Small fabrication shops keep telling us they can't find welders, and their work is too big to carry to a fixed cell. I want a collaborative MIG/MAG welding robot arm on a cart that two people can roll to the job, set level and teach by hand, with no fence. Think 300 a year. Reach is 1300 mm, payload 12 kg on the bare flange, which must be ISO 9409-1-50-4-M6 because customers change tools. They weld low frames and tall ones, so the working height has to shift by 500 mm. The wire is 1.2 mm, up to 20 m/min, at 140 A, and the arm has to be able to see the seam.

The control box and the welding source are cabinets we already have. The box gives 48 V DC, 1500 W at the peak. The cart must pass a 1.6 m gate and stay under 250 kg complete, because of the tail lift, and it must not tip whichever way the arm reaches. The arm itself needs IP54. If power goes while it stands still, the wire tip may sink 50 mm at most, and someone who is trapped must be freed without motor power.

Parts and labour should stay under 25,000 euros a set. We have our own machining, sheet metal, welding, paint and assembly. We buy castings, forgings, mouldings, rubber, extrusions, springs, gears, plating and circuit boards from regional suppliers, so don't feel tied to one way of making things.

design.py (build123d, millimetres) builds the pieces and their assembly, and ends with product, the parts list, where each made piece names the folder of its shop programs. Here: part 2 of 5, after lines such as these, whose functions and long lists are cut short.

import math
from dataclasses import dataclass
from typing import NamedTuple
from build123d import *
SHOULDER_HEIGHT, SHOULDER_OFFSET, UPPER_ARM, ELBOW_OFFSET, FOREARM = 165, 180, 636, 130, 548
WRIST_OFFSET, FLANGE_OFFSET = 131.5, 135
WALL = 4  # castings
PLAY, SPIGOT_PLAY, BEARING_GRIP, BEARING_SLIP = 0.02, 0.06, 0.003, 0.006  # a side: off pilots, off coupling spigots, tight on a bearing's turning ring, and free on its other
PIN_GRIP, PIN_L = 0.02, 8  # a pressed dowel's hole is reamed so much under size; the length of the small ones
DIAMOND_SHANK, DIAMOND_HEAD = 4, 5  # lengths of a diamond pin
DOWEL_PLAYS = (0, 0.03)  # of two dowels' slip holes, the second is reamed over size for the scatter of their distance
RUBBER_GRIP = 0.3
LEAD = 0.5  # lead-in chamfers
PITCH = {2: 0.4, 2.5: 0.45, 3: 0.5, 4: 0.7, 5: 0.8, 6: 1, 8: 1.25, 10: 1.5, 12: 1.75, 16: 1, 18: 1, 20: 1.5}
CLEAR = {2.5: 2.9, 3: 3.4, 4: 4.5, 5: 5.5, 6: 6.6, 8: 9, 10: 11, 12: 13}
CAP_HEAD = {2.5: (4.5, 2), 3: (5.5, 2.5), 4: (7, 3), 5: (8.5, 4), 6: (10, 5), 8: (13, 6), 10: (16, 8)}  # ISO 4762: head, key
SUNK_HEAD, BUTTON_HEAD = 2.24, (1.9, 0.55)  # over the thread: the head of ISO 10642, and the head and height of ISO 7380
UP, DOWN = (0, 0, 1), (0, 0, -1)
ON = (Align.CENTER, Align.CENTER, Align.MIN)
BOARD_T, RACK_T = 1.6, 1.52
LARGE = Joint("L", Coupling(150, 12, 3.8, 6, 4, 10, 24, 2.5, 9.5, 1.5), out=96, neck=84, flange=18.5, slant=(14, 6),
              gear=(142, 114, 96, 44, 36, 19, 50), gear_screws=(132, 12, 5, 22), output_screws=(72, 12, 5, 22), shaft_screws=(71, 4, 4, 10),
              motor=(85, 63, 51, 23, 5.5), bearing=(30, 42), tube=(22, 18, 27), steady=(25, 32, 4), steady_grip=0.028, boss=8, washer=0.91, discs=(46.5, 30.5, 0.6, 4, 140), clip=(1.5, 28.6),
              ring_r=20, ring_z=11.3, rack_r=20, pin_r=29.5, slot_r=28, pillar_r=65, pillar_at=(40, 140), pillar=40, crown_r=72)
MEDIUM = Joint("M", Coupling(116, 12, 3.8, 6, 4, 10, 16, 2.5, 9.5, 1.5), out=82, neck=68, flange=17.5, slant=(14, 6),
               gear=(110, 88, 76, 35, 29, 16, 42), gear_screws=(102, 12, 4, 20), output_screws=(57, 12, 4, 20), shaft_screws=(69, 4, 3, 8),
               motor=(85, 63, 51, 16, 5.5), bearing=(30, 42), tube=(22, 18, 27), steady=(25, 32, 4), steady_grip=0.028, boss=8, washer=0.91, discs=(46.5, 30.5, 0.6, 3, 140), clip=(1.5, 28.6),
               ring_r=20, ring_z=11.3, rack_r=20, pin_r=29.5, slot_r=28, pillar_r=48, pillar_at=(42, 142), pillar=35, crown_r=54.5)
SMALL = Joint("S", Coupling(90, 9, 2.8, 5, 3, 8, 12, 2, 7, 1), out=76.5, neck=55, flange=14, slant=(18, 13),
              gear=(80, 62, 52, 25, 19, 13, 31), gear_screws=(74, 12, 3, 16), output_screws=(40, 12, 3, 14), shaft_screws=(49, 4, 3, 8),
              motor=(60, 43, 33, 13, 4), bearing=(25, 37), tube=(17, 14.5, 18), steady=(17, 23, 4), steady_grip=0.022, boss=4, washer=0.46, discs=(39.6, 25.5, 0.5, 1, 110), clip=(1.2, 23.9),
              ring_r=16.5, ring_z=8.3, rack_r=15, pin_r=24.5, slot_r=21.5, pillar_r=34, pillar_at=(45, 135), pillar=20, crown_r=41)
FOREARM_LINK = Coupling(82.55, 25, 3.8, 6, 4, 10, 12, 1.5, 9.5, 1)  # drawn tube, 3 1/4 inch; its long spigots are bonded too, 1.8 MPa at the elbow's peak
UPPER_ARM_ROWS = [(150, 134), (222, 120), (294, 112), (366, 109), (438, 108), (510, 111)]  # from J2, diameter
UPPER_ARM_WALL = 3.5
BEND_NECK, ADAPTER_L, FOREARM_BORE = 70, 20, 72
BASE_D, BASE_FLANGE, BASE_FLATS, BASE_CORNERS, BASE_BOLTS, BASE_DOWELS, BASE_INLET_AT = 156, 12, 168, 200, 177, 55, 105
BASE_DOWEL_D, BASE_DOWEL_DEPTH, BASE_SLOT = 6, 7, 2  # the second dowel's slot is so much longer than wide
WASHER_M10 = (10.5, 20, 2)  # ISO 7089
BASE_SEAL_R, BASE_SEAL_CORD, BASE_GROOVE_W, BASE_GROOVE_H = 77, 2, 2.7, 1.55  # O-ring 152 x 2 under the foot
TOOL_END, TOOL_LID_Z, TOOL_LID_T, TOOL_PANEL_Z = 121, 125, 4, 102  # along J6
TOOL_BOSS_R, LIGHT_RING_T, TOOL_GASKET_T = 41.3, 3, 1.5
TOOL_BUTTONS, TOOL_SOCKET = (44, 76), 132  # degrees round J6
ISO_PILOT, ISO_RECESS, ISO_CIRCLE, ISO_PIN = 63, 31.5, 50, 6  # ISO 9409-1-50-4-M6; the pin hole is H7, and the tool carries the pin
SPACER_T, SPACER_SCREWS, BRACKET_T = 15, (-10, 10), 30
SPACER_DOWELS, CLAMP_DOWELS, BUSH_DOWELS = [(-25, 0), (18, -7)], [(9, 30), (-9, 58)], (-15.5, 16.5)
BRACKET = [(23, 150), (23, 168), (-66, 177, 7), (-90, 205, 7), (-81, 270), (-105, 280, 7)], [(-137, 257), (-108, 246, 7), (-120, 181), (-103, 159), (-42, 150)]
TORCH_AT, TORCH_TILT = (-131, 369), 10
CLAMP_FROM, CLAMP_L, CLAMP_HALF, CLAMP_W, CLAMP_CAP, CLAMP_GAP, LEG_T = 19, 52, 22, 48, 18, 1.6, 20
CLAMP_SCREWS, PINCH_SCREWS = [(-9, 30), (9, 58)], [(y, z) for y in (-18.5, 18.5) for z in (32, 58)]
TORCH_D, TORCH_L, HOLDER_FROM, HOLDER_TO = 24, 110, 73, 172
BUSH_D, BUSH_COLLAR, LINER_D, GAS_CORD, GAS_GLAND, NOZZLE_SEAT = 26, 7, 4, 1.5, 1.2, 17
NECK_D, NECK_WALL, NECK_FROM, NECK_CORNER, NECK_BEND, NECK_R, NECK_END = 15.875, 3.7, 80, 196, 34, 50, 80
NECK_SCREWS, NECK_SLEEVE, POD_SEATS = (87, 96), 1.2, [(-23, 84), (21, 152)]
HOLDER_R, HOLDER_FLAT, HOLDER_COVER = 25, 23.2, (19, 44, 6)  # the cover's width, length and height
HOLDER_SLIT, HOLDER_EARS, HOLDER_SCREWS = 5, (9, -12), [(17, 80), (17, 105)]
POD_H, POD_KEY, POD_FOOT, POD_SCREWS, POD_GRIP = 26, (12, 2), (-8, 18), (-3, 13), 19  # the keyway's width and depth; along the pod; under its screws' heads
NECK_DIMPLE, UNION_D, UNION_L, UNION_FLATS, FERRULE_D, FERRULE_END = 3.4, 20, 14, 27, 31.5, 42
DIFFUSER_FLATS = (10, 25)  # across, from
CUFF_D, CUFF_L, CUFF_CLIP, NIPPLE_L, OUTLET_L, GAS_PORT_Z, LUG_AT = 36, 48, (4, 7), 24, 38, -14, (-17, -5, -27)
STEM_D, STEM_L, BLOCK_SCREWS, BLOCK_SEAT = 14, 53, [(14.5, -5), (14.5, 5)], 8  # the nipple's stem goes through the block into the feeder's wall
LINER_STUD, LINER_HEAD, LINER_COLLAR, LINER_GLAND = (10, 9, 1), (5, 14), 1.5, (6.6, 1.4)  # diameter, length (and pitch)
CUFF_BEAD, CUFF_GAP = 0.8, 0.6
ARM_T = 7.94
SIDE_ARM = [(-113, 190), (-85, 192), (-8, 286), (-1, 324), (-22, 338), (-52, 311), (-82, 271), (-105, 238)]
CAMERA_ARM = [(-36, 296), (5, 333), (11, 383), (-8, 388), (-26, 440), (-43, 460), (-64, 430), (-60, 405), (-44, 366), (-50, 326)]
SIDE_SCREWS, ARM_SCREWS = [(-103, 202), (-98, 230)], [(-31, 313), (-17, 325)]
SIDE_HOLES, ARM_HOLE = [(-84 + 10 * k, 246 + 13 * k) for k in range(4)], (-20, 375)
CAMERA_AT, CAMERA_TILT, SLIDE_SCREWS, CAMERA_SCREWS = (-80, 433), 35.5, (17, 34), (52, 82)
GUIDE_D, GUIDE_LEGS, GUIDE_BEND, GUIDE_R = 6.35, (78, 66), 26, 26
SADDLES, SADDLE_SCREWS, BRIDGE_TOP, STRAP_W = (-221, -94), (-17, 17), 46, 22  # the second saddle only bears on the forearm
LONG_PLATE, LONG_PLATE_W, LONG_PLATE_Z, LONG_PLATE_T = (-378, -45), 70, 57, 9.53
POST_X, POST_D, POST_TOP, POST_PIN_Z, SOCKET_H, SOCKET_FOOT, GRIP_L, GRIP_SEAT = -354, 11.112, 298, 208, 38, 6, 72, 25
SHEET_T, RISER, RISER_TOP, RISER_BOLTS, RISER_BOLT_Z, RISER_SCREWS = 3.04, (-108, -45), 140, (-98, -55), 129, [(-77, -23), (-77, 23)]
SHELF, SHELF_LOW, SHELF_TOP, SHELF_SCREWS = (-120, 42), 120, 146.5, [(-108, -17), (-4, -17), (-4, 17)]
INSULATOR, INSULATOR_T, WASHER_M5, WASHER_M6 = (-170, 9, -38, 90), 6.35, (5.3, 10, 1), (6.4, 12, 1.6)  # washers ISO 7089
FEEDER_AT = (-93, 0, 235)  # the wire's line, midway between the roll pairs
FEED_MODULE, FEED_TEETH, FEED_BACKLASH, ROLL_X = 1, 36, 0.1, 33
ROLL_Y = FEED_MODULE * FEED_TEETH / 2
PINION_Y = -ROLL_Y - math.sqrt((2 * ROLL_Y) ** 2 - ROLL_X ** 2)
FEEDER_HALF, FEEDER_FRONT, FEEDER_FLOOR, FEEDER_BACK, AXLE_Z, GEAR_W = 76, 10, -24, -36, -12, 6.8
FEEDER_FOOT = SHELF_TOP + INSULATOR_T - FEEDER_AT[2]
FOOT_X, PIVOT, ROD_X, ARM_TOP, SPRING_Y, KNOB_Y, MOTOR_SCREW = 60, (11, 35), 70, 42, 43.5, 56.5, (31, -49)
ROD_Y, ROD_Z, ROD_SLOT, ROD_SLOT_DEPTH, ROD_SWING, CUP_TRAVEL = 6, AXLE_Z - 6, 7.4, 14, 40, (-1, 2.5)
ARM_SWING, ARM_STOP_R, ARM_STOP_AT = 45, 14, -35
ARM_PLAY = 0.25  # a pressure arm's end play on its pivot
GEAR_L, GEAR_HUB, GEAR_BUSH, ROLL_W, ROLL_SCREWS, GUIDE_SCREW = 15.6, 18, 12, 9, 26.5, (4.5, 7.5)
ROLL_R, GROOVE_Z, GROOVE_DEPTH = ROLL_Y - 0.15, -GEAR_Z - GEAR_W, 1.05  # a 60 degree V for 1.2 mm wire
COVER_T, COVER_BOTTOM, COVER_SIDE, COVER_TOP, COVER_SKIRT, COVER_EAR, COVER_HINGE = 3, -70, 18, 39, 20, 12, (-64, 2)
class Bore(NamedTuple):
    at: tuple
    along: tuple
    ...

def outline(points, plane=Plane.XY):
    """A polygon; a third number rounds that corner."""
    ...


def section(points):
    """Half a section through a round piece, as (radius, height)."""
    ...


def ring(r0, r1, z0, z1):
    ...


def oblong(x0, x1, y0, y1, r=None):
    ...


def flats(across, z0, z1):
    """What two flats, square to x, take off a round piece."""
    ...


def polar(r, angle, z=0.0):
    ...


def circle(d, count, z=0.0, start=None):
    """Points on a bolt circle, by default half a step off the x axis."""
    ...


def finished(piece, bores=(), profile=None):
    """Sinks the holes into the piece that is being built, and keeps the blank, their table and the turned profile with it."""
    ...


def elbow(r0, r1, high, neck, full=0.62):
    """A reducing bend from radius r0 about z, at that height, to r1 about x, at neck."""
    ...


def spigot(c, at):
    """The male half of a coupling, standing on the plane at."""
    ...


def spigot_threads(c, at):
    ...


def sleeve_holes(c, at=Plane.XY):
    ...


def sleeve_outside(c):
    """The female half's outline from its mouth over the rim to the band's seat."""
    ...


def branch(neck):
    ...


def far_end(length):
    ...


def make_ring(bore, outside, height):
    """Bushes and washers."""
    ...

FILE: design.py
def make_cap_screw(d, length):
    head, key = CAP_HEAD[d]
    with BuildPart() as screw:
        revolve(section([(0, -length), (d / 2, -length), (d / 2, 0), (head / 2, 0), (head / 2, 0.9 * d), (head / 2 - 0.1 * d, d), (0, d)]))
        with BuildSketch(Plane.XY.offset(d)):
            RegularPolygon(key / 2, 6, major_radius=False)
        extrude(amount=-0.55 * d, mode=Mode.SUBTRACT)
    return screw.part


def make_button_screw(d, length):
    r, height = BUTTON_HEAD[0] * d / 2, BUTTON_HEAD[1] * d
    with BuildPart() as screw:
        revolve(section([(0, -length), (d / 2, -length), (d / 2, 0), (r, 0), (r, 0.15 * height), (0.7 * r, height, d / 2), (0, height)]))
        with BuildSketch(Plane.XY.offset(height)):
            RegularPolygon((d + 1) / 4, 6, major_radius=False)
        extrude(amount=-d / 3, mode=Mode.SUBTRACT)
    return screw.part


def make_sunk_screw(d, length):
    head = SUNK_HEAD * d / 2
    with BuildPart() as screw:
        revolve(section([(0, -length), (d / 2, -length), (d / 2, d / 2 - head), (head, 0), (0, 0)]))
        with BuildSketch():
            RegularPolygon((d + 1) / 4, 6, major_radius=False)
        extrude(amount=-0.4 * d, mode=Mode.SUBTRACT)
    return screw.part


# ---- Links ----
BASE_TOP = Plane.XY.offset(SHOULDER_HEIGHT - LARGE.out)
BASE_INLET = Plane(polar(BASE_D / 2 + 2, BASE_INLET_AT, 33), UP, polar(1, BASE_INLET_AT))
UPPER_ARM_L = UPPER_ARM - LARGE.neck - MEDIUM.neck
FOREARM_L = FOREARM - BEND_NECK - SMALL.neck - ADAPTER_L
BEND_TOP = Plane.XY.offset(ELBOW_OFFSET - MEDIUM.out)


def base_plan(grow=0.0):
    """The foot's flange: a square with its corners cut off."""
    a = BASE_FLATS / 2 + grow
    b = (BASE_CORNERS / 2 + grow) * math.sqrt(2) - a
    return [(*p, 6) for p in ((a, -b), (a, b), (b, a), (-b, a), (-a, b), (-a, -b), (-b, -a), (b, -a))]


def base_room():
    top, r = BASE_TOP.origin.Z, BASE_D / 2 - 7
    return [(0, -1), (r, -1), (r, top - 16), (LARGE.link.bore, top - 6), (LARGE.link.bore, top + 13), (0, top + 13)]


def base_barrel():
    r = BASE_D / 2
    return [(0, 1), (r + 3, 1), (r + 3, BASE_FLANGE), (r, BASE_FLANGE, 2.4), (LARGE.r + 0.5, BASE_TOP.origin.Z)]


def make_base_foot():
    """One dowel locates it in a reamed hole; the other clocks it in a slot that points at the first."""
    hole, slot = circle(BASE_BOLTS, 2, 0, BASE_DOWELS)
    with BuildPart() as foot:
        extrude(outline(base_plan()), BASE_FLANGE)
        revolve(section([*base_barrel(), (0, BASE_TOP.origin.Z)]))
        add(spigot(LARGE.link, BASE_TOP))
        revolve(section(base_room()), mode=Mode.SUBTRACT)
        revolve(section(ring(BASE_SEAL_R - BASE_GROOVE_W / 2, BASE_SEAL_R + BASE_GROOVE_W / 2, 0, BASE_GROOVE_H)), mode=Mode.SUBTRACT)
        with BuildSketch():
            with Locations(slot):
                SlotCenterToCenter(BASE_SLOT, BASE_DOWEL_D, BASE_DOWELS)
        extrude(amount=BASE_DOWEL_DEPTH, mode=Mode.SUBTRACT)
        return finished(foot, [*(Bore(p, UP, CLEAR[10], BASE_FLANGE + 0.5) for p in circle(BASE_BOLTS, 4)), Bore(hole, UP, BASE_DOWEL_D, BASE_DOWEL_DEPTH, "ream"),
                               Bore(BASE_INLET.origin, -BASE_INLET.z_dir, 28, 5, "flat"), Bore(BASE_INLET.origin, -BASE_INLET.z_dir, 20, 14, "tap"),
                               *(Bore(p, DOWN, WASHER_M10[1] + 0.5, 3, "flat") for p in circle(BASE_BOLTS, 4, BASE_FLANGE + 3)), *spigot_threads(LARGE.link, BASE_TOP)])


def upper_arm_waist(inset=0.0):
    """The waisted outline between the two bands, as (radius, height)."""
    a, b = LARGE.link, MEDIUM.link
    rows = [(a.r - 0.5, a.rim + a.band), *((d / 2, x - LARGE.neck) for x, d in UPPER_ARM_ROWS), (b.r - 0.5, UPPER_ARM_L - b.rim - b.band)]
    if inset:
        rows[0], rows[-1] = (a.fit + inset - 2, a.depth + 12), (b.fit + inset - 1.5, UPPER_ARM_L - b.depth - 12)
    return [(r - inset, z) for r, z in rows]


def make_upper_arm():
    a, b, skin, room = LARGE.link, MEDIUM.link, upper_arm_waist(), upper_arm_waist(UPPER_ARM_WALL)
    ends = [[(r, c.depth), (c.fit, c.depth), (c.fit, c.chamfer), *sleeve_outside(c), (c.seat, c.rim + c.band)] for c, r in ((a, room[0][0]), (b, room[-1][0]))]
    with BuildPart() as arm:
        with BuildSketch(Plane.XZ):
            with BuildLine():
                Polyline(room[0], *ends[0], skin[0])
                Spline(skin)
                Polyline(room[-1], *((r, UPPER_ARM_L - z) for r, z in ends[1]), skin[-1])
                Spline(room)
            make_face()
        revolve()
        return finished(arm, sleeve_holes(a) + sleeve_holes(b, far_end(UPPER_ARM_L)))


def bend_room():
    a, b, high = MEDIUM.link, FOREARM_LINK, BEND_TOP.origin.Z
    with BuildPart() as room:
        add(elbow(a.r - WALL - 0.5, b.r - WALL - 0.5, high - WALL, BEND_NECK - WALL, 0.59))
        for c, at in ((a, BEND_TOP), (b, branch(BEND_NECK))):
            with Locations(at.offset(-WALL - 1)):
                Cylinder(c.bore, c.length + WALL + 2, align=ON)
    return room.part


def make_elbow_bend():
    with BuildPart() as bend:
        add(elbow(MEDIUM.r, FOREARM_LINK.r, BEND_TOP.origin.Z, BEND_NECK))
        add([spigot(MEDIUM.link, BEND_TOP), spigot(FOREARM_LINK, branch(BEND_NECK))])
        add(bend_room(), mode=Mode.SUBTRACT)
        return finished(bend, spigot_threads(MEDIUM.link, BEND_TOP) + spigot_threads(FOREARM_LINK, branch(BEND_NECK)))


def make_forearm():
    c = FOREARM_LINK
    end = [(FOREARM_BORE / 2, c.depth), (c.fit, c.depth), (c.fit, c.chamfer), *sleeve_outside(c), (c.seat, c.rim + c.band), (c.r, c.rim + c.band)]
    profile = end + [(r, FOREARM_L - z) for r, z in reversed(end)]
    with BuildPart() as tube:
        revolve(section(profile))
        return finished(tube, sleeve_holes(c) + sleeve_holes(c, far_end(FOREARM_L)), profile)


def make_wrist_adapter():
    a, b = SMALL.link, FOREARM_LINK
    end, fit = ADAPTER_L + b.length, b.pilot
    profile = [*sleeve_outside(a), (a.seat, a.rim + a.band), (a.r, a.rim + a.band), (a.r, a.rim + a.band + 2), (b.r, ADAPTER_L), (fit, ADAPTER_L), (fit, end - LEAD),
               (fit - LEAD, end), (b.bore, end), (b.bore, a.depth), (a.fit, a.depth), (a.fit, a.chamfer)]
    with BuildPart() as adapter:
        revolve(section(profile))
        return finished(adapter, sleeve_holes(a) + spigot_threads(b, Plane((0, 0, ADAPTER_L), (-1, 0, 0), UP)), profile)


# ---- Tool module; z runs from J5 out along J6 ----
TOOL_TOP = far_end(SMALL.out)
TOOL_SCREWS, TOOL_WINDOWS, TOOL_SPIGOT_Z = circle(76.5, 6), circle(69, 6, 0, 0), TOOL_END - 2
TOOL_FLOOR, TOOL_STANDOFF, TOOL_BOARD_SCREWS, TOOL_LAMPS = TOOL_END - 5, 8, circle(52, 3, 0, 90), circle(59, 6, 0, 0)
TOOL_BOARD_Z = TOOL_SPIGOT_Z - TOOL_STANDOFF
TOOL_PLUGS = [polar(17.5, -a) for a in (*TOOL_BUTTONS, TOOL_SOCKET)]  # on the board, which lies face down


def tool_panel(angle):
    """The spot face for a button or socket in the tool housing's wall."""
    return Plane(polar(SMALL.r - 2, angle, TOOL_PANEL_Z), UP, polar(1, angle))


def make_tool_housing():
    c, top = SMALL.link, SMALL.out
    fit, tip, r = c.pilot, SMALL.out - c.length, SMALL.r - 0.5
    profile = [(c.bore, tip), (fit - LEAD, tip), (fit, tip + LEAD), (fit, top), (r, top), (r, TOOL_END), (34, TOOL_END), (34, TOOL_FLOOR), (c.bore, TOOL_FLOOR)]
    panels = [tool_panel(a) for a in (*TOOL_BUTTONS, TOOL_SOCKET)]
    with BuildPart() as housing:
        revolve(section(profile))
        return finished(housing, [*spigot_threads(c, TOOL_TOP), *(Bore((x, y, TOOL_END), DOWN, 3, 7, "tap") for x, y, _ in TOOL_SCREWS),
                                  *(Bore(p.offset(1.5).origin, -p.z_dir, 12, 1.5, "flat") for p in panels), *(Bore(p.origin, -p.z_dir, 8, 10.5, "tap", fine=1) for p in panels)], profile)


def make_light_ring():
    return make_ring(2 * TOOL_BOSS_R + 0.3, SMALL.link.d - 1, LIGHT_RING_T)


def make_tool_gasket():
    return make_ring(2 * TOOL_BOSS_R + 0.3, SMALL.link.d - 1, TOOL_GASKET_T)


def make_tool_flange():
    """ISO 9409-1-50-4-M6. Its boss seats on the housing, metal to metal; windows in it let the lamps shine into the light ring."""
    under, r, pilot, spig = TOOL_LID_Z, SMALL.r - 0.5, ISO_PILOT / 2 - PLAY, 34 - PLAY
    lid, face, recess = under + TOOL_LID_T, FLANGE_OFFSET, ISO_RECESS / 2
    profile = [(0, TOOL_SPIGOT_Z), (spig - LEAD, TOOL_SPIGOT_Z), (spig, TOOL_SPIGOT_Z + LEAD), (spig, TOOL_END), (TOOL_BOSS_R, TOOL_END), (TOOL_BOSS_R, under), (r, under),
               (r, lid - 1.5), (r - 1.5, lid), (pilot, lid), (pilot, face - LEAD), (pilot - LEAD, face), (recess + LEAD, face), (recess, face - LEAD), (recess, face - 6), (0, face - 6)]
    with BuildPart() as flange:
        revolve(section(profile))
        return finished(flange, [*(Bore(p, DOWN, 6, 9.5, "tap") for p in circle(ISO_CIRCLE, 4, face)), Bore((ISO_CIRCLE / 2, 0, face), DOWN, ISO_PIN, 8, "ream"),
                                 *(Bore((x, y, lid), DOWN, CLEAR[3], lid - TOOL_END + 0.5, sink=3 * SUNK_HEAD + 0.4) for x, y, _ in TOOL_SCREWS),
                                 *(Bore((x, y, TOOL_SPIGOT_Z), UP, 3, 7.5, "tap") for x, y, _ in TOOL_BOARD_SCREWS),
                                 *(Bore((x, y, TOOL_SPIGOT_Z), UP, 16, under - TOOL_SPIGOT_Z, "flat") for x, y, _ in TOOL_WINDOWS)], profile)


def make_tool_board():
    with BuildPart() as board:
        Cylinder(32, BOARD_T, align=ON)
        with Locations([(x, -y) for x, y, _ in TOOL_BOARD_SCREWS]):
            Hole(1.6)
    return board.part


# ---- Torch, bracket and seam camera ----
def leaning(at, tilt):
    return Pos(at[0], 0, at[1]) * Rot(0, tilt, 0)


TORCH, CAMERA = leaning(TORCH_AT, TORCH_TILT), leaning(CAMERA_AT, CAMERA_TILT)
NECK_TIP = leaning((0, NECK_CORNER), NECK_BEND) * Pos(0, 0, NECK_END)
POD_PLACES = [Pos(x, 0, z) * Rot(0, math.copysign(90, x), 0) for x, z in POD_SEATS]
SLIDE_FACE = BRACKET_T / 2 - ARM_T
CAMERA_Y = SLIDE_FACE - 12


def turned(profile, bores=()):
    with BuildPart() as piece:
        revolve(section(profile))
        return finished(piece, bores, profile)


def plate(plan, thickness, holes=(), threads=()):
    """A flat piece with plain holes (x, y, diameter) and tapped ones (x, y, thread); holes under one thickness are drilled."""
    with BuildPart() as piece:
        extrude(outline(plan), thickness)
        for x, y, d in (h for h in holes if h[2] >= thickness):
            with Locations((x, y, thickness)):
                Hole(d / 2)
        return finished(piece, [*(Bore((x, y, thickness), DOWN, d, thickness + 1) for x, y, d in holes if d < thickness),
                                *(Bore((x, y, thickness), DOWN, d, thickness + 2 * PITCH[d], "tap") for x, y, d in threads)])


def dowel_hole(at, along, d, pressed=True):
    """Takes half of a small dowel."""
    return Bore(at, along, d - PIN_GRIP * pressed, PIN_L / 2 + 1, "ream")


def make_torch_spacer():
    r, pilot = ISO_PILOT / 2, ISO_RECESS / 2 - PLAY
    screws = circle(ISO_CIRCLE, 4, SPACER_T)
    return turned([(0, -4), (pilot - LEAD, -4), (pilot, LEAD - 4), (pilot, 0), (r, 0), (r, SPACER_T - 1), (r - 1, SPACER_T), (0, SPACER_T)],
                  [*(Bore(p, DOWN, CLEAR[6], SPACER_T + 0.5) for p in screws), *(Bore(p, DOWN, 10.5, 7, "flat") for p in screws),
                   Bore((ISO_CIRCLE / 2, 0, 0), UP, ISO_PIN - PIN_GRIP, DIAMOND_SHANK + 0.3, "ream"), *(Bore((x, 0, SPACER_T), DOWN, 8, 12, "tap") for x in SPACER_SCREWS),
                   *(dowel_hole((*p, SPACER_T), DOWN, 4) for p in SPACER_DOWELS)])


def make_torch_bracket():
    leg = [(TORCH * Pos(x, 0, z)).position for x, z in ((CLAMP_HALF + LEG_T, CLAMP_FROM + CLAMP_L - 4), (CLAMP_HALF, CLAMP_FROM + CLAMP_L - 4), (CLAMP_HALF, -90))]
    inward = -TORCH.x_axis.direction
    seats, dowels = ([(TORCH * Pos(CLAMP_HALF + LEG_T + 0.5, y, z)).position for y, z in places] for places in (CLAMP_SCREWS, CLAMP_DOWELS))
    top = FLANGE_OFFSET + SPACER_T
    with BuildPart() as bracket:
        extrude(outline([*BRACKET[0], *((p.X, p.Z) for p in leg[:2]), (leg[2].X, leg[2].Z, 7), *BRACKET[1]], Plane.XZ), BRACKET_T / 2, both=True)
        return finished(bracket, [*(Bore((x, 0, top + 23), DOWN, CLEAR[8], 23.2) for x in SPACER_SCREWS), *(Bore((x, 0, top + 23), DOWN, 14, 13, "flat") for x in SPACER_SCREWS),
                                  *(Bore(p, inward, CLEAR[5], LEG_T + 1) for p in seats), *(Bore(p, inward, 9, 7.5, "flat") for p in seats),
                                  *(Bore(p, inward, 4 + play, LEG_T + 2, "ream") for p, play in zip(dowels, DOWEL_PLAYS)),
                                  *(dowel_hole((*p, top), UP, 4 + play, False) for p, play in zip(SPACER_DOWELS, DOWEL_PLAYS)),
                                  *(Bore((x, BRACKET_T / 2, z), (0, -1, 0), 6, 14, "tap") for x, z in SIDE_SCREWS)])


def clamp_half(back, bores):
    """One shell of the torch's clamp, from the gap to its back at that x."""
    half, face = CLAMP_W / 2, math.copysign(CLAMP_GAP / 2, back)
    with BuildPart() as shell:
        extrude(outline([(face, -half), (back, -half, 1), (back, half, 1), (face, half)], Plane.XY.offset(CLAMP_FROM)), CLAMP_L)
        Hole(BUSH_D / 2)
        return finished(shell, bores)


def make_torch_clamp():
    return clamp_half(CLAMP_HALF, [*(Bore((CLAMP_HALF, y, z), (-1, 0, 0), 5, 8.3, "tap") for y, z in CLAMP_SCREWS),
                                   *(dowel_hole((CLAMP_HALF, y, z), (-1, 0, 0), 4) for y, z in CLAMP_DOWELS), dowel_hole((BUSH_DOWELS[1], 0, CLAMP_FROM), UP, 3),
                                   *(Bore((CLAMP_GAP / 2, *p), (1, 0, 0), 5, 14, "tap") for p in PINCH_SCREWS)])


def make_clamp_cap():
    return clamp_half(-CLAMP_CAP, [Bore((-CLAMP_CAP, *p), (1, 0, 0), CLEAR[5], CLAMP_CAP) for p in PINCH_SCREWS])


def make_torch_bush():
    """Keeps the welding voltage off clamp and arm; its wall is thin enough to pass on the clamp's grip. A dowel in each face of its collar clocks the torch."""
    bore, r, collar, end = TORCH_D / 2, BUSH_D / 2 - 0.01, CLAMP_FROM - BUSH_COLLAR, HOLDER_FROM + 4
    return turned([(bore + LEAD, collar), (20, collar), (20, CLAMP_FROM), (r, CLAMP_FROM), (r, end - 0.3), (r - 0.3, end), (bore, end), (bore, collar + LEAD)],
                  [Bore((x, 0, z), along, 3, PIN_L / 2 + 0.2) for x, z, along in zip(BUSH_DOWELS, (collar, CLAMP_FROM), (UP, DOWN))])


def make_torch_body():
    """The hose's union nut screws on to its tail; an O-ring lies under the neck's end."""
    r, head, gland = TORCH_D / 2 - 0.01, CLAMP_FROM - BUSH_COLLAR, NECK_FROM - GAS_GLAND
    return turned([(5.5, -UNION_L), *stud(UNION_D, UNION_L), (17, 0), (18, 1), (18, head), (r, head), (r, TORCH_L - LEAD),
                   (r - LEAD, TORCH_L), (8, TORCH_L), (8, NECK_FROM), (7.5, NECK_FROM), (7.5, gland), (5.5, gland)],
                  [*(Bore((0, r, z), (0, -1, 0), 4, 6, "tap") for z in NECK_SCREWS), dowel_hole((BUSH_DOWELS[0], 0, head), DOWN, 3)])


def holder_slots():
    """The pods' keyways, the notches at both ends of the two screws, and the slit: the way each opens, the centres of its ends on its floor, and its width."""
    (rear, a), (front, b), floor = *POD_SEATS, TORCH_D / 2 - 0.5
    return [((1, 0, 0), (front, 0, b - POD_FOOT[1]), (front, 0, HOLDER_TO), POD_KEY[0]), ((-1, 0, 0), (rear, 0, HOLDER_FROM - 3), (rear, 0, a + POD_FOOT[1]), POD_KEY[0]),
            *(((side, 0, 0), (x, y, z), (x, HOLDER_R, z), 8) for side, x in zip((1, -1), HOLDER_EARS) for y, z in HOLDER_SCREWS),
            ((0, 1, 0), (0, floor, HOLDER_FROM - 3), (0, floor, TORCH_L + 1), HOLDER_SLIT)]


def make_torch_holder():
    """The insulating sleeve over the neck's root; it laps the bush. Two screws across its slit clamp it on the torch body, with 1 kN each against 14 N m.
    The neck's screws stand in that slit. The sensor pods' threads are blind, with 1.8 mm or more left under them."""
    a, b, r, bore, mouth, nose = HOLDER_FROM, HOLDER_TO, HOLDER_R, TORCH_D / 2, 9.5, POD_SEATS[1][0] + POD_KEY[1]
    seat, far = HOLDER_EARS
    profile = [(BUSH_D / 2 + 0.1, a), (r - 1, a), (r, a + 1), (r, a + 50), (nose, a + 54), (nose, b - 12), (13, b),
               (mouth, b), (mouth, TORCH_L), (bore, TORCH_L), (bore, a + 5), (bore + LEAD, a + 4.5), (BUSH_D / 2 + 0.1, a + 4.5)]
    with BuildPart() as holder:
        revolve(section(profile))
        extrude(outline(oblong(-r, r, HOLDER_FLAT, r + 1), Plane.XY.offset(a)), b - a, mode=Mode.SUBTRACT)
        for out, start, end, width in holder_slots():
            with BuildSketch(Plane((Vector(start) + Vector(end)) / 2, Vector(end) - Vector(start), out)):
                SlotCenterToCenter(math.dist(start, end), width)
            extrude(amount=r, mode=Mode.SUBTRACT)
        return finished(holder, [*(hole for p in HOLDER_SCREWS for hole in (Bore((seat, *p), (-1, 0, 0), CLEAR[4], seat), Bore((far, *p), (1, 0, 0), 4, -far - 1, "tap"))),
                                 *(Bore((pod * Pos(x, 0)).position, -pod.z_axis.direction, 4, 7.1, "tap") for pod in POD_PLACES for x in POD_SCREWS)], profile)


def make_holder_cover():
    """An oval rubber pad over the live metal in the holder's slit; its tongue is pressed in between the two screws."""
    width, length, height = HOLDER_COVER
    with BuildPart() as cover:
        with BuildSketch():
            SlotOverall(length, width)
        extrude(amount=height)
        fillet(cover.faces().sort_by(Axis.Z)[-1].edges(), height - 1)
        extrude(outline(oblong(-12, 6, -HOLDER_SLIT / 2 - RUBBER_GRIP, HOLDER_SLIT / 2 + RUBBER_GRIP, 1)), -5)
        chamfer(cover.faces().sort_by(Axis.Z)[0].edges(), 0.8)
    return cover.part


def neck_tube(start, bore, outside):
    """A tube along the bent neck, from that height to its tip."""
    end = NECK_TIP.position
    with BuildPart() as tube:
        with BuildLine(Plane.XZ):
            FilletPolyline((0, start), (0, NECK_CORNER), (end.X, end.Z), radius=NECK_R)
        with BuildSketch(Plane.XY.offset(start)):
            Circle(outside / 2)
            Circle(bore / 2, mode=Mode.SUBTRACT)
        sweep()
    return tube.part


def make_torch_neck():
    """The cone points of two set screws find its dimples, and so set its length and its turn."""
    with BuildPart() as neck:
        add(neck_tube(NECK_FROM, NECK_D - 2 * NECK_WALL, NECK_D))
        return finished(neck, [Bore(NECK_TIP.position, -NECK_TIP.z_axis.direction, 10, 13, "tap"),
                               *(Bore((0, NECK_D / 2, z), (0, -1, 0), 1.5, 1.6, sink=NECK_DIMPLE) for z in NECK_SCREWS)])


def make_neck_sleeve():
    return neck_tube(TORCH_L + 2, NECK_D + 2 * PLAY, NECK_D + 2 * NECK_SLEEVE)


def stud(d, length, fine=0):
    """A male thread below z = 0, with its chamfer and relief."""
    core = d / 2 - 0.7 * (fine or PITCH[d])
    return [(core, -length), (d / 2, d / 2 - core - length), (d / 2, -3), (core, -3), (core, 0)]


def make_gas_diffuser():
    """Seats on the neck's end, and clamps the nozzle's insulator under its collar; flats for a 10 mm spanner."""
    profile = [(2.5, -11), *stud(10, 11), (6, 0), (6, NOZZLE_SEAT), (7, NOZZLE_SEAT), (7, NOZZLE_SEAT + 1.5), (5.8, NOZZLE_SEAT + 1.5), (5.8, 32), (2.5, 32)]
    with BuildPart() as diffuser:
        revolve(section(profile))
        add(flats(*DIFFUSER_FLATS, 32), mode=Mode.SUBTRACT)
        return finished(diffuser, [Bore((0, 0, 32), DOWN, 6, 8.5, "tap"), *(Bore(p, (-p[0], -p[1], 0), 2, 3.9) for p in circle(11.6, 4, 21))], profile)


def make_nozzle_insulator():
    """Its nose covers the diffuser's collar."""
    return turned([(6.05, 0), (10.5, 0), (10.5, 3), (7.4, 3), (7.4, NOZZLE_SEAT - 1), (8.3, NOZZLE_SEAT - 1), (8.3, NOZZLE_SEAT + 2.5), (7.1, NOZZLE_SEAT + 2.5),
                   (7.1, NOZZLE_SEAT), (6.05, NOZZLE_SEAT)])


def make_nozzle_seat():
    """The insulator's brass shell; the nozzle screws on to it, M18 x 1."""
    return turned([(7.4, 3), (10.5, 3), (10.5, 7), (9, 7), (9, NOZZLE_SEAT - 1), (7.4, NOZZLE_SEAT - 1)])


def make_gas_nozzle():
    return turned([(8.5, 7), (10.3, 7), (10.8, 7.5), (10.8, 38), (7.5, 58), (6, 58), (8.5, 38)], [Bore((0, 0, 7), UP, 18, 11, "tap")])


def make_contact_tip():
    return turned([(0.7, 25), (3, 25), (3, 32), (4, 32), (4, 52), (2.2, 57), (0.7, 57)])


def make_hose_cuff():
    """A rubber boot over the live union; it is peeled back along the hose to reach the nut. Its bead snaps under the ferrule before its end meets the shoulder."""
    r, under = FERRULE_D / 2 - 0.2, UNION_L + 10
    bead = [(r, under + CUFF_BEAD), (r - CUFF_BEAD, under), (r - CUFF_BEAD, under - 1.5), (r, under - 3.5)]
    return turned([(r, CUFF_GAP), (CUFF_D / 2, CUFF_GAP), (CUFF_D / 2, CUFF_L - 1), (CUFF_D / 2 - 1, CUFF_L), (r, CUFF_L), *bead])


def make_cuff_clip():
    """A spring band with two ears, drawn 0.2 into the cuff, which it presses on to the union nut's corners."""
    r, width = CUFF_D / 2 - 0.2, CUFF_CLIP[1]
    with BuildPart() as clip:
        revolve(section(ring(r, r + 0.8, 0, width)))
        with PolarLocations(r + 2.4, 2, -105, 60):
            Box(4, 0.8, width, align=ON)
    return clip.part


def make_hose_tail():
    """Braid, gas tube and jacket are crimped in its ferrule. Its face passes the current, round an O-ring for the gas."""
    face, groove, r = UNION_L, UNION_L + GAS_GLAND, FERRULE_D / 2
    return turned([(3.5, face), (5.8, face), (5.8, groove), (7.7, groove), (7.7, face), (9, face), (9, face + 3), (7.5, face + 3), (7.5, face + 10),
                   (r - 1, face + 10), (r, face + 11), (r, FERRULE_END - 1), (r - 1, FERRULE_END), (3.5, FERRULE_END)])


def make_union_nut():
    with BuildPart() as nut:
        with BuildSketch(Plane.XY.offset(3.5)):
            RegularPolygon(UNION_FLATS / 2, 6, major_radius=False)
            Circle(7.6, mode=Mode.SUBTRACT)
        extrude(amount=UNION_L + 2.5)
        return finished(nut, [Bore((0, 0, 0), UP, UNION_D, UNION_L + 3, "flat")])


def make_sensor_pod():
    """A sealed unit whose line is aimed and locked inside it. Its foot lies in a keyway under two screws; the lead guide is bonded into its back."""
    half = POD_KEY[0] / 2 - PLAY
    with BuildPart() as pod:
        with Locations((0, 0, 4.5)):
            Box(44, 28, POD_H - 4.5, align=ON)
        chamfer(pod.edges(), 4)
        extrude(outline(oblong(*POD_FOOT, -half, half, 1)), 5)
        return finished(pod, [Bore(POD_OUTLET.position, POD_OUTLET.z_axis.direction, GUIDE_D + 0.1, 30, "flat"),
                              *(Bore((x, 0, POD_H), DOWN, d, depth, "flat") for x in POD_SCREWS for d, depth in ((CLEAR[4], POD_H), (7.5, POD_H - POD_GRIP)))])


POD_OUTLET = Pos(-13, 0, 13) * Rot(0, -57, 0)


def make_lead_guide():
    a, b = GUIDE_LEGS
    x, z, _ = polar(b, 90 + GUIDE_BEND)
    with BuildPart() as guide:
        with BuildLine():
            FilletPolyline((0, 0, 0), (0, 0, a), (x, 0, a + z), radius=GUIDE_R)
        with BuildSketch():
            Circle(GUIDE_D / 2)
            Circle(GUIDE_D / 2 - 0.9, mode=Mode.SUBTRACT)
        sweep()
    return guide.part


def make_side_arm():
    with BuildPart() as arm:
        extrude(outline([(*p, 2) for p in SIDE_ARM]), ARM_T)
        return finished(arm, [*(Bore((*p, 0), UP, CLEAR[6], ARM_T + 1, sink=6 * SUNK_HEAD + 0.4) for p in SIDE_SCREWS), *(Bore((*p, 0), UP, CLEAR[6], ARM_T + 1) for p in ARM_SCREWS),
                              *(Bore((*p, 0), UP, 5, ARM_T + 2, "tap") for p in SIDE_HOLES)])


def make_camera_arm():
    slide = [(CAMERA * Pos(26, 0, z)).position for z in SLIDE_SCREWS]
    return plate([(*p, 2) for p in CAMERA_ARM], ARM_T, [(p.X, p.Z, CLEAR[6]) for p in slide], [(*p, 6) for p in (*ARM_SCREWS, ARM_HOLE)])


def make_camera_slide():
    with BuildPart() as slide:
        extrude(outline([(15, 8), (37, 8), (37, 98), (29, 98, 4), (29, 108), (15, 108)], Plane.XZ.offset(-CAMERA_Y)), 12, both=True)
        return finished(slide, [*(Bore((26, SLIDE_FACE, z), (0, -1, 0), 6, 14, "tap") for z in SLIDE_SCREWS), *(Bore((37, CAMERA_Y, z), (-1, 0, 0), CLEAR[4], 22.5) for z in CAMERA_SCREWS)])


def make_seam_camera():
    with BuildPart() as camera:
        extrude(outline(oblong(-15, 15, -15, 15, 5)), 94)
        revolve(section([(0, 94), (11, 94), (11, 102), (13, 102), (13, 118), (12, 118), (12, 122), (13.5, 122), (13.5, 144), (11, 144), (10, 140), (0, 141)]))
        return finished(camera, [Bore((15, 0, z), (-1, 0, 0), 4, 9, "tap") for z in CAMERA_SCREWS])


# ---- Feeder mount ----
PLATE_TOP = LONG_PLATE_Z + LONG_PLATE_T

FOOT_SCREWS = [(FEEDER_AT[0] + s * FOOT_X, -AXLE_Z) for s in (-1, 1)]


def make_saddle():
    """Sits on the forearm; the band clamp runs over its waist."""
    with BuildPart() as saddle:
        extrude(outline(oblong(-22, 22, -18, 18), Plane.XY.offset(37.5)), LONG_PLATE_Z - 37.5)
        extrude(outline(oblong(-STRAP_W / 2 - 0.5, STRAP_W / 2 + 0.5, -20, 20), Plane.XY.offset(BRIDGE_TOP)), 20, mode=Mode.SUBTRACT)
        Cylinder(FOREARM_LINK.r, 60, rotation=(0, 90, 0), mode=Mode.SUBTRACT)
        return finished(saddle, [Bore((x, 0, LONG_PLATE_Z), DOWN, 5, 12, "tap") for x in SADDLE_SCREWS])


def strap_plan(grow):
    r, corner = FOREARM_LINK.r + grow, Vector(18 + grow / 2, BRIDGE_TOP + grow)
    touch = polar(r, math.degrees(math.atan2(corner.Y, corner.X) - math.acos(r / corner.length)))
    with BuildSketch(Plane.YZ) as plan:
        with BuildLine():
            Polyline(touch, corner, (-corner.X, corner.Y), (-touch[0], touch[1]))
            ThreePointArc(touch, (0, -r), (-touch[0], touch[1]))
        make_face()
    return plan.sketch


def make_band_clamp():
    """Tube and saddle have the girth of an 86 mm round, which leaves 10 mm of take-up."""
    with BuildPart() as clamp:
        extrude(strap_plan(1), STRAP_W / 2, both=True)
        with Locations(Location((0, -34, 34), (135, 0, 0))):
            Cylinder(6.5, 26)
            Cylinder(3, 40)
        extrude(strap_plan(0), STRAP_W / 2, both=True, mode=Mode.SUBTRACT)
    return clamp.part


def make_long_plate():
    with BuildPart() as long_plate:
        extrude(outline(oblong(*LONG_PLATE, -LONG_PLATE_W / 2, LONG_PLATE_W / 2, 4)), LONG_PLATE_T)
        return finished(long_plate, [*(Bore((a + b, 0, LONG_PLATE_T), DOWN, CLEAR[5], LONG_PLATE_T + 0.5, sink=5 * SUNK_HEAD + 0.4) for a in SADDLES for b in SADDLE_SCREWS),
                                     Bore((POST_X, 0, 0), UP, CLEAR[6], LONG_PLATE_T + 0.5, sink=6 * SUNK_HEAD + 0.4),
                                     *(Bore((*p, LONG_PLATE_T), DOWN, 5, LONG_PLATE_T + 2, "tap") for p in RISER_SCREWS)])


def make_post_socket():
    with BuildPart() as socket:
        extrude(outline([(-30, -7, 2), (-12, -14, 10), (14, -14, 13), (14, 14, 13), (-12, 14, 10), (-30, 7, 2)]), SOCKET_H)
        extrude(outline(oblong(-30, 22, -18, 18, 4)), SOCKET_FOOT)
        return finished(socket, [Bore((0, 0, SOCKET_H), DOWN, 11.2, 20, "flat"), Bore((0, 0, 0), UP, 6, 12, "tap"), Bore((0, -14, SOCKET_H - 9), (0, 1, 0), 5, 12, "tap")])


POST_FOOT = PLATE_TOP + SOCKET_H - 20


def make_hose_post():
    """Its upper end is knurled for the grip."""
    r, top = POST_D / 2, POST_TOP - GRIP_L + GRIP_SEAT - POST_FOOT
    return turned([(0, 0), (r - LEAD, 0), (r, LEAD), (r, top - LEAD), (r - LEAD, top), (0, top)], [Bore((-r, 0, POST_PIN_Z - POST_FOOT), (1, 0, 0), 5 - PIN_GRIP, POST_D + 1, "ream")])


def make_post_grip():
    return turned([(0, 0), (9, 0), (10, 1), (10, GRIP_L - 3), (7, GRIP_L), (0, GRIP_L)], [Bore((0, 0, 0), UP, 11.03, GRIP_SEAT + 1, "ream")])


def channel(x0, x1, half, back, edge):
    """A U of sheet along x: its back's outer face at height back, its legs ending at edge."""
    t = math.copysign(SHEET_T, edge - back)
    return Solid.extrude(outline([(-half, edge), (-half, back, 2 * SHEET_T), (half, back, 2 * SHEET_T), (half, edge), (half - SHEET_T, edge), (half - SHEET_T, back + t, SHEET_T),
                                  (SHEET_T - half, back + t, SHEET_T), (SHEET_T - half, edge)], Plane.YZ.offset(x0)), (x1 - x0, 0, 0))


def make_riser():
    half = LONG_PLATE_W / 2
    with BuildPart() as riser:
        add(channel(*RISER, half, PLATE_TOP, RISER_TOP))
        fillet(riser.edges().filter_by(Axis.Y).group_by(Axis.Z)[-1], 8)
        return finished(riser, [*(Bore((x, s * half, RISER_BOLT_Z), (0, -s, 0), CLEAR[5], SHEET_T + 0.5) for x in RISER_BOLTS for s in (-1, 1)),
                                *(Bore((*p, PLATE_TOP), UP, CLEAR[5], SHEET_T + 0.5) for p in RISER_SCREWS)])


def make_shelf():
    half = LONG_PLATE_W / 2 - SHEET_T
    with BuildPart() as shelf:
        add(channel(*SHELF, half, SHELF_TOP, SHELF_LOW))
        extrude(outline([(0, SHELF_LOW), (SHELF[1], SHELF_LOW), (SHELF[1], SHELF_LOW + 12)], Plane.XZ), 40, both=True, mode=Mode.SUBTRACT)
        return finished(shelf, [*(Bore((x, s * half, RISER_BOLT_Z), (0, -s, 0), CLEAR[5], SHEET_T + 0.5) for x in RISER_BOLTS for s in (-1, 1)),
                                *(Bore((*p, SHELF_TOP), DOWN, CLEAR[5], SHEET_T + 0.5) for p in SHELF_SCREWS), Bore((*FOOT_SCREWS[1], SHELF_TOP), DOWN, 25, SHEET_T + 0.5)])


def make_insulating_plate():
    return plate(oblong(*INSULATOR, 4), INSULATOR_T, [*((*p, CLEAR[5]) for p in SHELF_SCREWS), *((*p, CLEAR[6]) for p in FOOT_SCREWS)])


# ---- Wire feeder ----
def both_sides(x, y, z):
    return [(-x, y, z), (x, y, z)]


def arm_stop(turn):
    """Where a pressure arm's stop pin stands when the arm is opened so far."""
    return Vector(PIVOT) + Vector(polar(ARM_STOP_R, ARM_STOP_AT + turn))


def make_feeder_body():
    window = (arm_stop(0) + arm_stop(ARM_SWING - 1)) / 2
    half = [(FOOT_X - 13, -70, 7), (FOOT_X - 13, FEEDER_FOOT), (FOOT_X + 13, FEEDER_FOOT), (FEEDER_HALF, COVER_BOTTOM), (FEEDER_HALF, 12), (64, 12, 7), (64, 44, 8)]
    with BuildPart() as body:
        extrude(outline(half + [(-x, *rest) for x, *rest in reversed(half)], Plane.XY.offset(FEEDER_BACK)), FEEDER_FRONT - FEEDER_BACK)
        extrude(outline([(-57, -58, 8), (57, -58, 8), (57, 12), (90, 12), (90, 60), (-90, 60), (-90, 12), (-57, 12)], Plane.XY.offset(FEEDER_FLOOR)), 40, mode=Mode.SUBTRACT)
        with Locations(both_sides(ROLL_X, -ROLL_Y, FEEDER_FLOOR)):
            Cylinder(8, AXLE_Z - FEEDER_FLOOR, align=ON)
        extrude(outline(oblong(-8, 8, -4, 12, 2), Plane.XY.offset(FEEDER_FLOOR)), -4 - FEEDER_FLOOR)  # carries the wire guide
        for y, z in ((COVER_HINGE[0], FEEDER_FRONT - 3), (COVER_BOTTOM, COVER_HINGE[1] - COVER_EAR / 2)):  # room for the cover to swing down, and its stop
            extrude(outline(oblong(-90, 90, -90, y), Plane.XY.offset(z)), 20, mode=Mode.SUBTRACT)
        with BuildSketch(Plane.YZ.offset(FEEDER_HALF - ROD_SLOT_DEPTH), Plane.YZ.offset(-FEEDER_HALF)):
            with Locations((ROD_Y, ROD_Z)):
                SlotCenterToCenter(12, ROD_SLOT)
        extrude(amount=ROD_SLOT_DEPTH, mode=Mode.SUBTRACT)
        return finished(body, [*(Bore(p, DOWN, 6, 14, "tap") for p in both_sides(ROLL_X, -ROLL_Y, AXLE_Z) + both_sides(*PIVOT, FEEDER_FLOOR)),
                               *(Bore(p, DOWN, 3, 8, "tap") for p in both_sides(*GUIDE_SCREW, -4)), *(Bore(p, DOWN, 15, 6, "flat") for p in both_sides(window.X, window.Y, FEEDER_FLOOR)),
                               *(Bore(p, (-p[0], 0, 0), 4, 10, "tap") for p in both_sides(FEEDER_HALF, *COVER_HINGE)),
                               *(Bore(p, UP, CLEAR[6], 12.5) for p in both_sides(*MOTOR_SCREW, FEEDER_BACK)), Bore((0, PINION_Y, FEEDER_BACK), UP, 20, 13, "ream"),
                               Bore((0, -70, AXLE_Z + 11.4), (0, 1, 0), 6, 13),
                               Bore((FEEDER_HALF, 0, 0), (-1, 0, 0), 10, 22, "tap"), Bore((-FEEDER_HALF, 0, 0), (1, 0, 0), STEM_D, 21, "ream"),
                               *(Bore((-FEEDER_HALF, -x, z), (1, 0, 0), 5, 12, "tap") for x, z in BLOCK_SCREWS),
                               *(Bore(p, UP, 5 - PIN_GRIP, 27, "ream") for p in both_sides(ROD_X, ROD_Y, FEEDER_BACK)),
                               *(Bore(p, (0, 1, 0), 6, 15, "tap") for p in both_sides(FOOT_X, FEEDER_FOOT, AXLE_Z))])


def make_wire_guide():
    """Its funnel leads the wire from the first roll pair to the second."""
    with BuildPart() as guide:
        extrude(outline(oblong(-10, 10, -5, 12, 1)), 4, both=True)
        return finished(guide, [Bore((10, 0, 0), (-1, 0, 0), 2, 11, sink=6), Bore((-10, 0, 0), (1, 0, 0), 2, 10), *(Bore(p, DOWN, CLEAR[3], 8.5) for p in both_sides(*GUIDE_SCREW, 4))])


def make_pressure_arm():
    """The tension rod swings into its forked end."""
    half = (AXLE_Z - FEEDER_FLOOR) / 2
    with BuildPart() as arm:
        extrude(outline([(3, ARM_TOP, 5), (3, 28, 5), (26, 9, 6), (42, 9, 6), (54, 32, 7), (FEEDER_HALF + 2, 32, 1), (FEEDER_HALF + 2, ARM_TOP, 1)]), half - ARM_PLAY / 2, both=True)
        with BuildSketch(Plane.XZ):
            with Locations((ROD_X + 10.1, 0)):
                SlotCenterToCenter(20, ROD_SLOT - 0.2)
        extrude(amount=-ARM_TOP, mode=Mode.SUBTRACT)
        return finished(arm, [Bore((*PIVOT, half), DOWN, 8, 13, "ream"), Bore((ROLL_X, ROLL_Y, half), DOWN, 6, 14, "tap"), Bore(arm_stop(0) + (0, 0, half), DOWN, 4 - PIN_GRIP, 13, "ream")])


def gear_outline():
    """Involute teeth of 20 degrees, the first one on the x axis."""
    pitch = FEED_MODULE * FEED_TEETH / 2
    base, root, tip = pitch * math.cos(math.radians(20)), pitch - 1.25 * FEED_MODULE, pitch + FEED_MODULE

    def involute(r):
        a = math.acos(min(base / r, 1))
        return math.degrees(math.tan(a) - a)

    flank = [(r, 90 / FEED_TEETH - math.degrees(FEED_BACKLASH / 2 / pitch) + involute(pitch) - involute(r)) for r in (root, pitch - 0.7, pitch, tip)]
    tooth = [(r, -a) for r, a in flank] + flank[::-1]
    return outline([polar(r, a + k * 360 / FEED_TEETH)[:2] for k in range(FEED_TEETH) for r, a in tooth])


def spur_gear(bore, hub, bores):
    profile = [(bore, 0), (ROLL_Y + FEED_MODULE, 0), (ROLL_Y + FEED_MODULE, GEAR_W), (hub, GEAR_W), (hub, GEAR_L - LEAD), (hub - LEAD, GEAR_L), (bore, GEAR_L)]
    with BuildPart() as gear:
        extrude(gear_outline(), GEAR_W)
        revolve(section([(0, 0), (hub, 0), *profile[4:6], (0, GEAR_L)]))
        Hole(bore)
        return finished(gear, bores, profile)


def make_feed_gear():
    """Runs on a pressed bush; the roll slips on to its hub."""
    return spur_gear(GEAR_BUSH / 2, GEAR_HUB / 2 - PLAY, [Bore(p, UP, 3, GEAR_W + 1, "tap") for p in circle(ROLL_SCREWS, 2)])


def make_feed_pinion():
    return spur_gear(4, 14, [Bore((0, -14, 11.3), (0, 1, 0), 5, 12.5, "tap")])


def make_feed_roll():
    """A wear part: two screws drive it and hold it."""
    r, bore, half = ROLL_R, GEAR_HUB / 2, GROOVE_DEPTH * math.tan(math.radians(30))
    return turned([(bore + LEAD, 0), (r, 0), (r, GROOVE_Z - half), (r - GROOVE_DEPTH, GROOVE_Z), (r, GROOVE_Z + half), (r, ROLL_W - LEAD), (r - LEAD, ROLL_W), (bore, ROLL_W), (bore, LEAD)],
                  [Bore(p, UP, CLEAR[3], ROLL_W + 0.5) for p in circle(ROLL_SCREWS, 2)])


def make_shoulder_screw(length, d=8, thread=(6, 11), head=(13, 5.5)):
    r, top = d / 2 - PLAY, length + head[1]
    with BuildPart() as screw:
        revolve(section([(0, -thread[1]), (thread[0] / 2, -thread[1]), (thread[0] / 2, 0), (r, 0), (r, length), (head[0] / 2, length), (head[0] / 2, top - LEAD), (head[0] / 2 - LEAD, top), (0, top)]))
        with BuildSketch(Plane.XY.offset(top)):
            RegularPolygon(d / 4, 6, major_radius=False)
        extrude(amount=-0.55 * head[1], mode=Mode.SUBTRACT)
    return screw.part


def make_tension_rod():
    """DIN 444; the eye's axis is x."""
    with BuildPart() as rod:
        Cylinder(2.5, 65, align=ON)
        Cylinder(6, 6, rotation=(0, 90, 0))
        Cylinder(2.53, 6, rotation=(0, 90, 0), mode=Mode.SUBTRACT)
    return rod.part


def make_spring_cup():
    """Presses on the arm's fork, and rides 0.9 mm up over its end as the rod swings out. Then its stem rests on the rod's eye, and the setting is kept."""
    foot, rim = ROD_Y + 6 - CUP_TRAVEL[0], KNOB_Y - CUP_TRAVEL[1]
    return turned([(2.6, foot), (3.5, foot), (3.5, ARM_TOP), (6.5, ARM_TOP), (7, ARM_TOP + LEAD), (7, rim), (5.9, rim), (5.9, SPRING_Y), (2.6, SPRING_Y)])


def make_tension_knob():
    profile = [(0, 0), (8, 0), (10.5, 3), (10.5, 27), (8.5, 29), (0, 29)]
    with BuildPart() as knob:
        revolve(section(profile))
        with Locations((0, 0, 12)), PolarLocations(13, 10):
            Cylinder(3.5, 20, align=ON, mode=Mode.SUBTRACT)
        return finished(knob, [Bore((0, 0, 0), UP, 5, 20, "tap")], profile)


def make_feeder_cover():
    """Three skirts, bent hot, keep fingers from the upper gears; it swings down on two ears."""
    def skirt(at, t=COVER_T):
        return [(at - 1, 0), (at + t, 0, t), (at + t, -COVER_SKIRT), (at + 2 * t, -COVER_SKIRT), (at + 2 * t, t, 2 * t), (at - 1, t)]

    with BuildPart() as cover:
        extrude(outline([(0, COVER_BOTTOM), (FEEDER_HALF, COVER_BOTTOM), (FEEDER_HALF, COVER_TOP), (0, COVER_TOP)]), COVER_T)
        extrude(outline(skirt(COVER_TOP), Plane.YZ), FEEDER_HALF)
        extrude(outline(skirt(FEEDER_HALF), Plane.XZ.offset(-COVER_TOP)), COVER_TOP - COVER_SIDE)
        extrude(outline(skirt(FEEDER_HALF), Plane.XZ.offset(-COVER_BOTTOM - COVER_EAR)), COVER_EAR)
        mirror(about=Plane.YZ)
        with Locations((0, COVER_HINGE[0], COVER_HINGE[1] - FEEDER_FRONT)):
            Cylinder(2.6, 3 * FEEDER_HALF, rotation=(0, 90, 0), mode=Mode.SUBTRACT)
    return cover.part


def make_feed_motor():
    """A flat disc motor behind its gearbox."""
    with BuildPart() as motor:
        extrude(outline(oblong(-44, 44, -62, 34, 16)), -26)
        with Locations((0, 2)):
            add(Solid.revolve(section([(0, -26), (58, -26), (66, -31), (75, -31), (75, -42), (68, -42), (62, -52), (22, -52), (20, -60), (0, -60)]), 360, Axis.Z))
        with Locations((0, PINION_Y)):
            Cylinder(10 - PLAY, 6, align=ON)
        return finished(motor, [Bore((0, PINION_Y, 6), DOWN, 8.1, 20, "flat"), *(Bore(p, DOWN, 6, 12, "tap") for p in both_sides(*MOTOR_SCREW, 0))])


def make_pin(d, length):
    """Dowels, rods and plain shafts."""
    return turned([(0, 0), (d / 2 - 0.3, 0), (d / 2, 0.3), (d / 2, length - 0.3), (d / 2 - 0.3, length), (0, length)])


def make_feed_shaft():
    with BuildPart() as shaft:
        revolve(section(ring(0, 4 - PLAY, -36, 15.8)))
        extrude(outline(oblong(-4, 4, -5, -3.5)), 16, mode=Mode.SUBTRACT)
    return shaft.part


def make_set_screw(d, length, cone=False):
    tip = d / 8 if cone else d / 3
    with BuildPart() as screw:
        revolve(section([(0, -length), (tip, -length), (d / 2, d / 2 - tip - length), (d / 2, 0), (0, 0)]))
        with BuildSketch():
            RegularPolygon(d / 4, 6, major_radius=False)
        extrude(amount=-d / 2, mode=Mode.SUBTRACT)
    return screw.part


def make_outlet_block():
    """Takes in gas at either side and the welding current at its top. Two screws of its own hold it to the feeder."""
    with BuildPart() as block:
        extrude(outline(oblong(LUG_AT[0], 21, -13, 13, 1)), -OUTLET_L)
        return finished(block, [Bore((0, 0, 0), DOWN, STEM_D, OUTLET_L + 1, "ream"), *(Bore((*p, 0), DOWN, CLEAR[5], OUTLET_L + 0.5) for p in BLOCK_SCREWS),
                                *(Bore((*p, 0), DOWN, 9, BLOCK_SEAT, "flat") for p in BLOCK_SCREWS),
                                *(Bore((0, s * 13, GAS_PORT_Z), (0, -s, 0), 5, 8, "tap") for s in (-1, 1)), Bore(LUG_AT, (1, 0, 0), 6, 7.5, "tap")])


def make_outlet_nipple():
    """Its shoulder and stem are brazed into the block, which passes the current, closes the gas way and takes the union nut's 30 N m with 3 MPa.
    Gas enters by the groove and cross hole and flows round the liner; an O-ring on the liner's head closes the bore toward the rolls."""
    tip, end, stem, groove = -STEM_L - LINER_STUD[1], NIPPLE_L + UNION_L, STEM_D / 2 - PLAY, STEM_D / 2 - 1
    profile = [(0, tip), *((r, z - STEM_L) for r, z in stud(*LINER_STUD)), (stem - LEAD, -STEM_L), (stem, LEAD - STEM_L), (stem, GAS_PORT_Z - 3), (groove, GAS_PORT_Z - 3),
               (groove, GAS_PORT_Z + 3), (stem, GAS_PORT_Z + 3), (stem, 0), (UNION_D / 2, 0), (UNION_D / 2, NIPPLE_L), *((r, NIPPLE_L - z) for r, z in reversed(stud(UNION_D, UNION_L))), (0, end)]
    return turned(profile, [Bore((0, 0, end), DOWN, 7, end + 4 - GAS_PORT_Z), Bore((0, 0, tip), UP, LINER_HEAD[0] + 0.1, GAS_PORT_Z - tip - 4), Bore((0, 0, tip), UP, *LINER_GLAND, "flat"),
                            Bore((0, groove, GAS_PORT_Z), (0, -1, 0), 3, 2 * groove + 0.5)])


def make_liner_head():
    """Crimped on the liner's end; its collar lies on the nipple."""
    r, length = LINER_HEAD[0] / 2, LINER_HEAD[1]
    return turned([(LINER_D / 2, -length), (r - 0.3, -length), (r, 1 - length), (r, 0), (4, 0), (4, LINER_COLLAR), (1.3, LINER_COLLAR), (0.8, 0), (LINER_D / 2, 0)])


def make_liner_nut():
    """Clamps the liner's collar; its cone takes the wire from the rolls."""
    mouth, r = 3 - LINER_STUD[1], LINER_STUD[0] / 2
    with BuildPart() as nut:
        with BuildSketch(Plane.XY.offset(mouth)):
            RegularPolygon(6, 6, major_radius=False)
        extrude(amount=3 - mouth)
        revolve(section([(0, 3), (5.5, 3), (2, 8), (0, 8)]))
        revolve(section([(0, mouth), (r, mouth), (r, LINER_COLLAR), (0.9, LINER_COLLAR), (0.9, 6.5), (1.5, 8), (0, 8)]), mode=Mode.SUBTRACT)
    return nut.part


def make_gas_barb():
    barbs = [p for k in range(3) for p in ((2.4, 6.8 + 3.7 * k), (1.9, 10.5 + 3.7 * k))]
    with BuildPart() as barb:
        revolve(section([(0, -4.5), (2.5, -4.5), (2.5, 0), (2, 0), (2, 6.8), *barbs, (0, barbs[-1][1])]))
        with BuildSketch():
            RegularPolygon(4, 6, major_radius=False)
        extrude(amount=4)
        Hole(1.25)
    return barb.part


def make_nut(d, flats, height, insert=0.0):
    with BuildPart() as nut:
        with BuildSketch():
            RegularPolygon(flats / 2, 6, major_radius=False)
        extrude(amount=height)
        Cylinder(flats / 2 - 0.25, height + insert, align=ON)
        Hole(d / 2)
    return nut.part


def make_inlet_coupling():
    """Its nose narrows to 1.8 mm, and ends just short of the rolls."""
    with BuildPart() as coupling:
        revolve(section([(2, -8), (0.9, -14), (0.9, -30), (1.8, -30), (3, -22), (3, -12), (5, -12), (5, 0), (7.5, 0), (7.5, 52), (9.5, 52), (9.5, 72), (8, 72), (8, 80), (2, 80)]))
        with BuildSketch(Plane.XY.offset(24)):
            RegularPolygon(9.5, 6, major_radius=False)
            Circle(7, mode=Mode.SUBTRACT)
        extrude(amount=28)
    return coupling.part


def make_conduit_guard():
    ribs = [(r, z + k * 6) for k in range(4) for r, z in ((6.5, 96), (6.5, 99), (9 - 0.4 * k, 99), (9 - 0.4 * k, 102))]
    return turned([(2, 80), (7.97, 80), (7.97, 72), (11, 72), (11, 96), *ribs, (5.5, 120), (5.5, 90), (2, 90)])
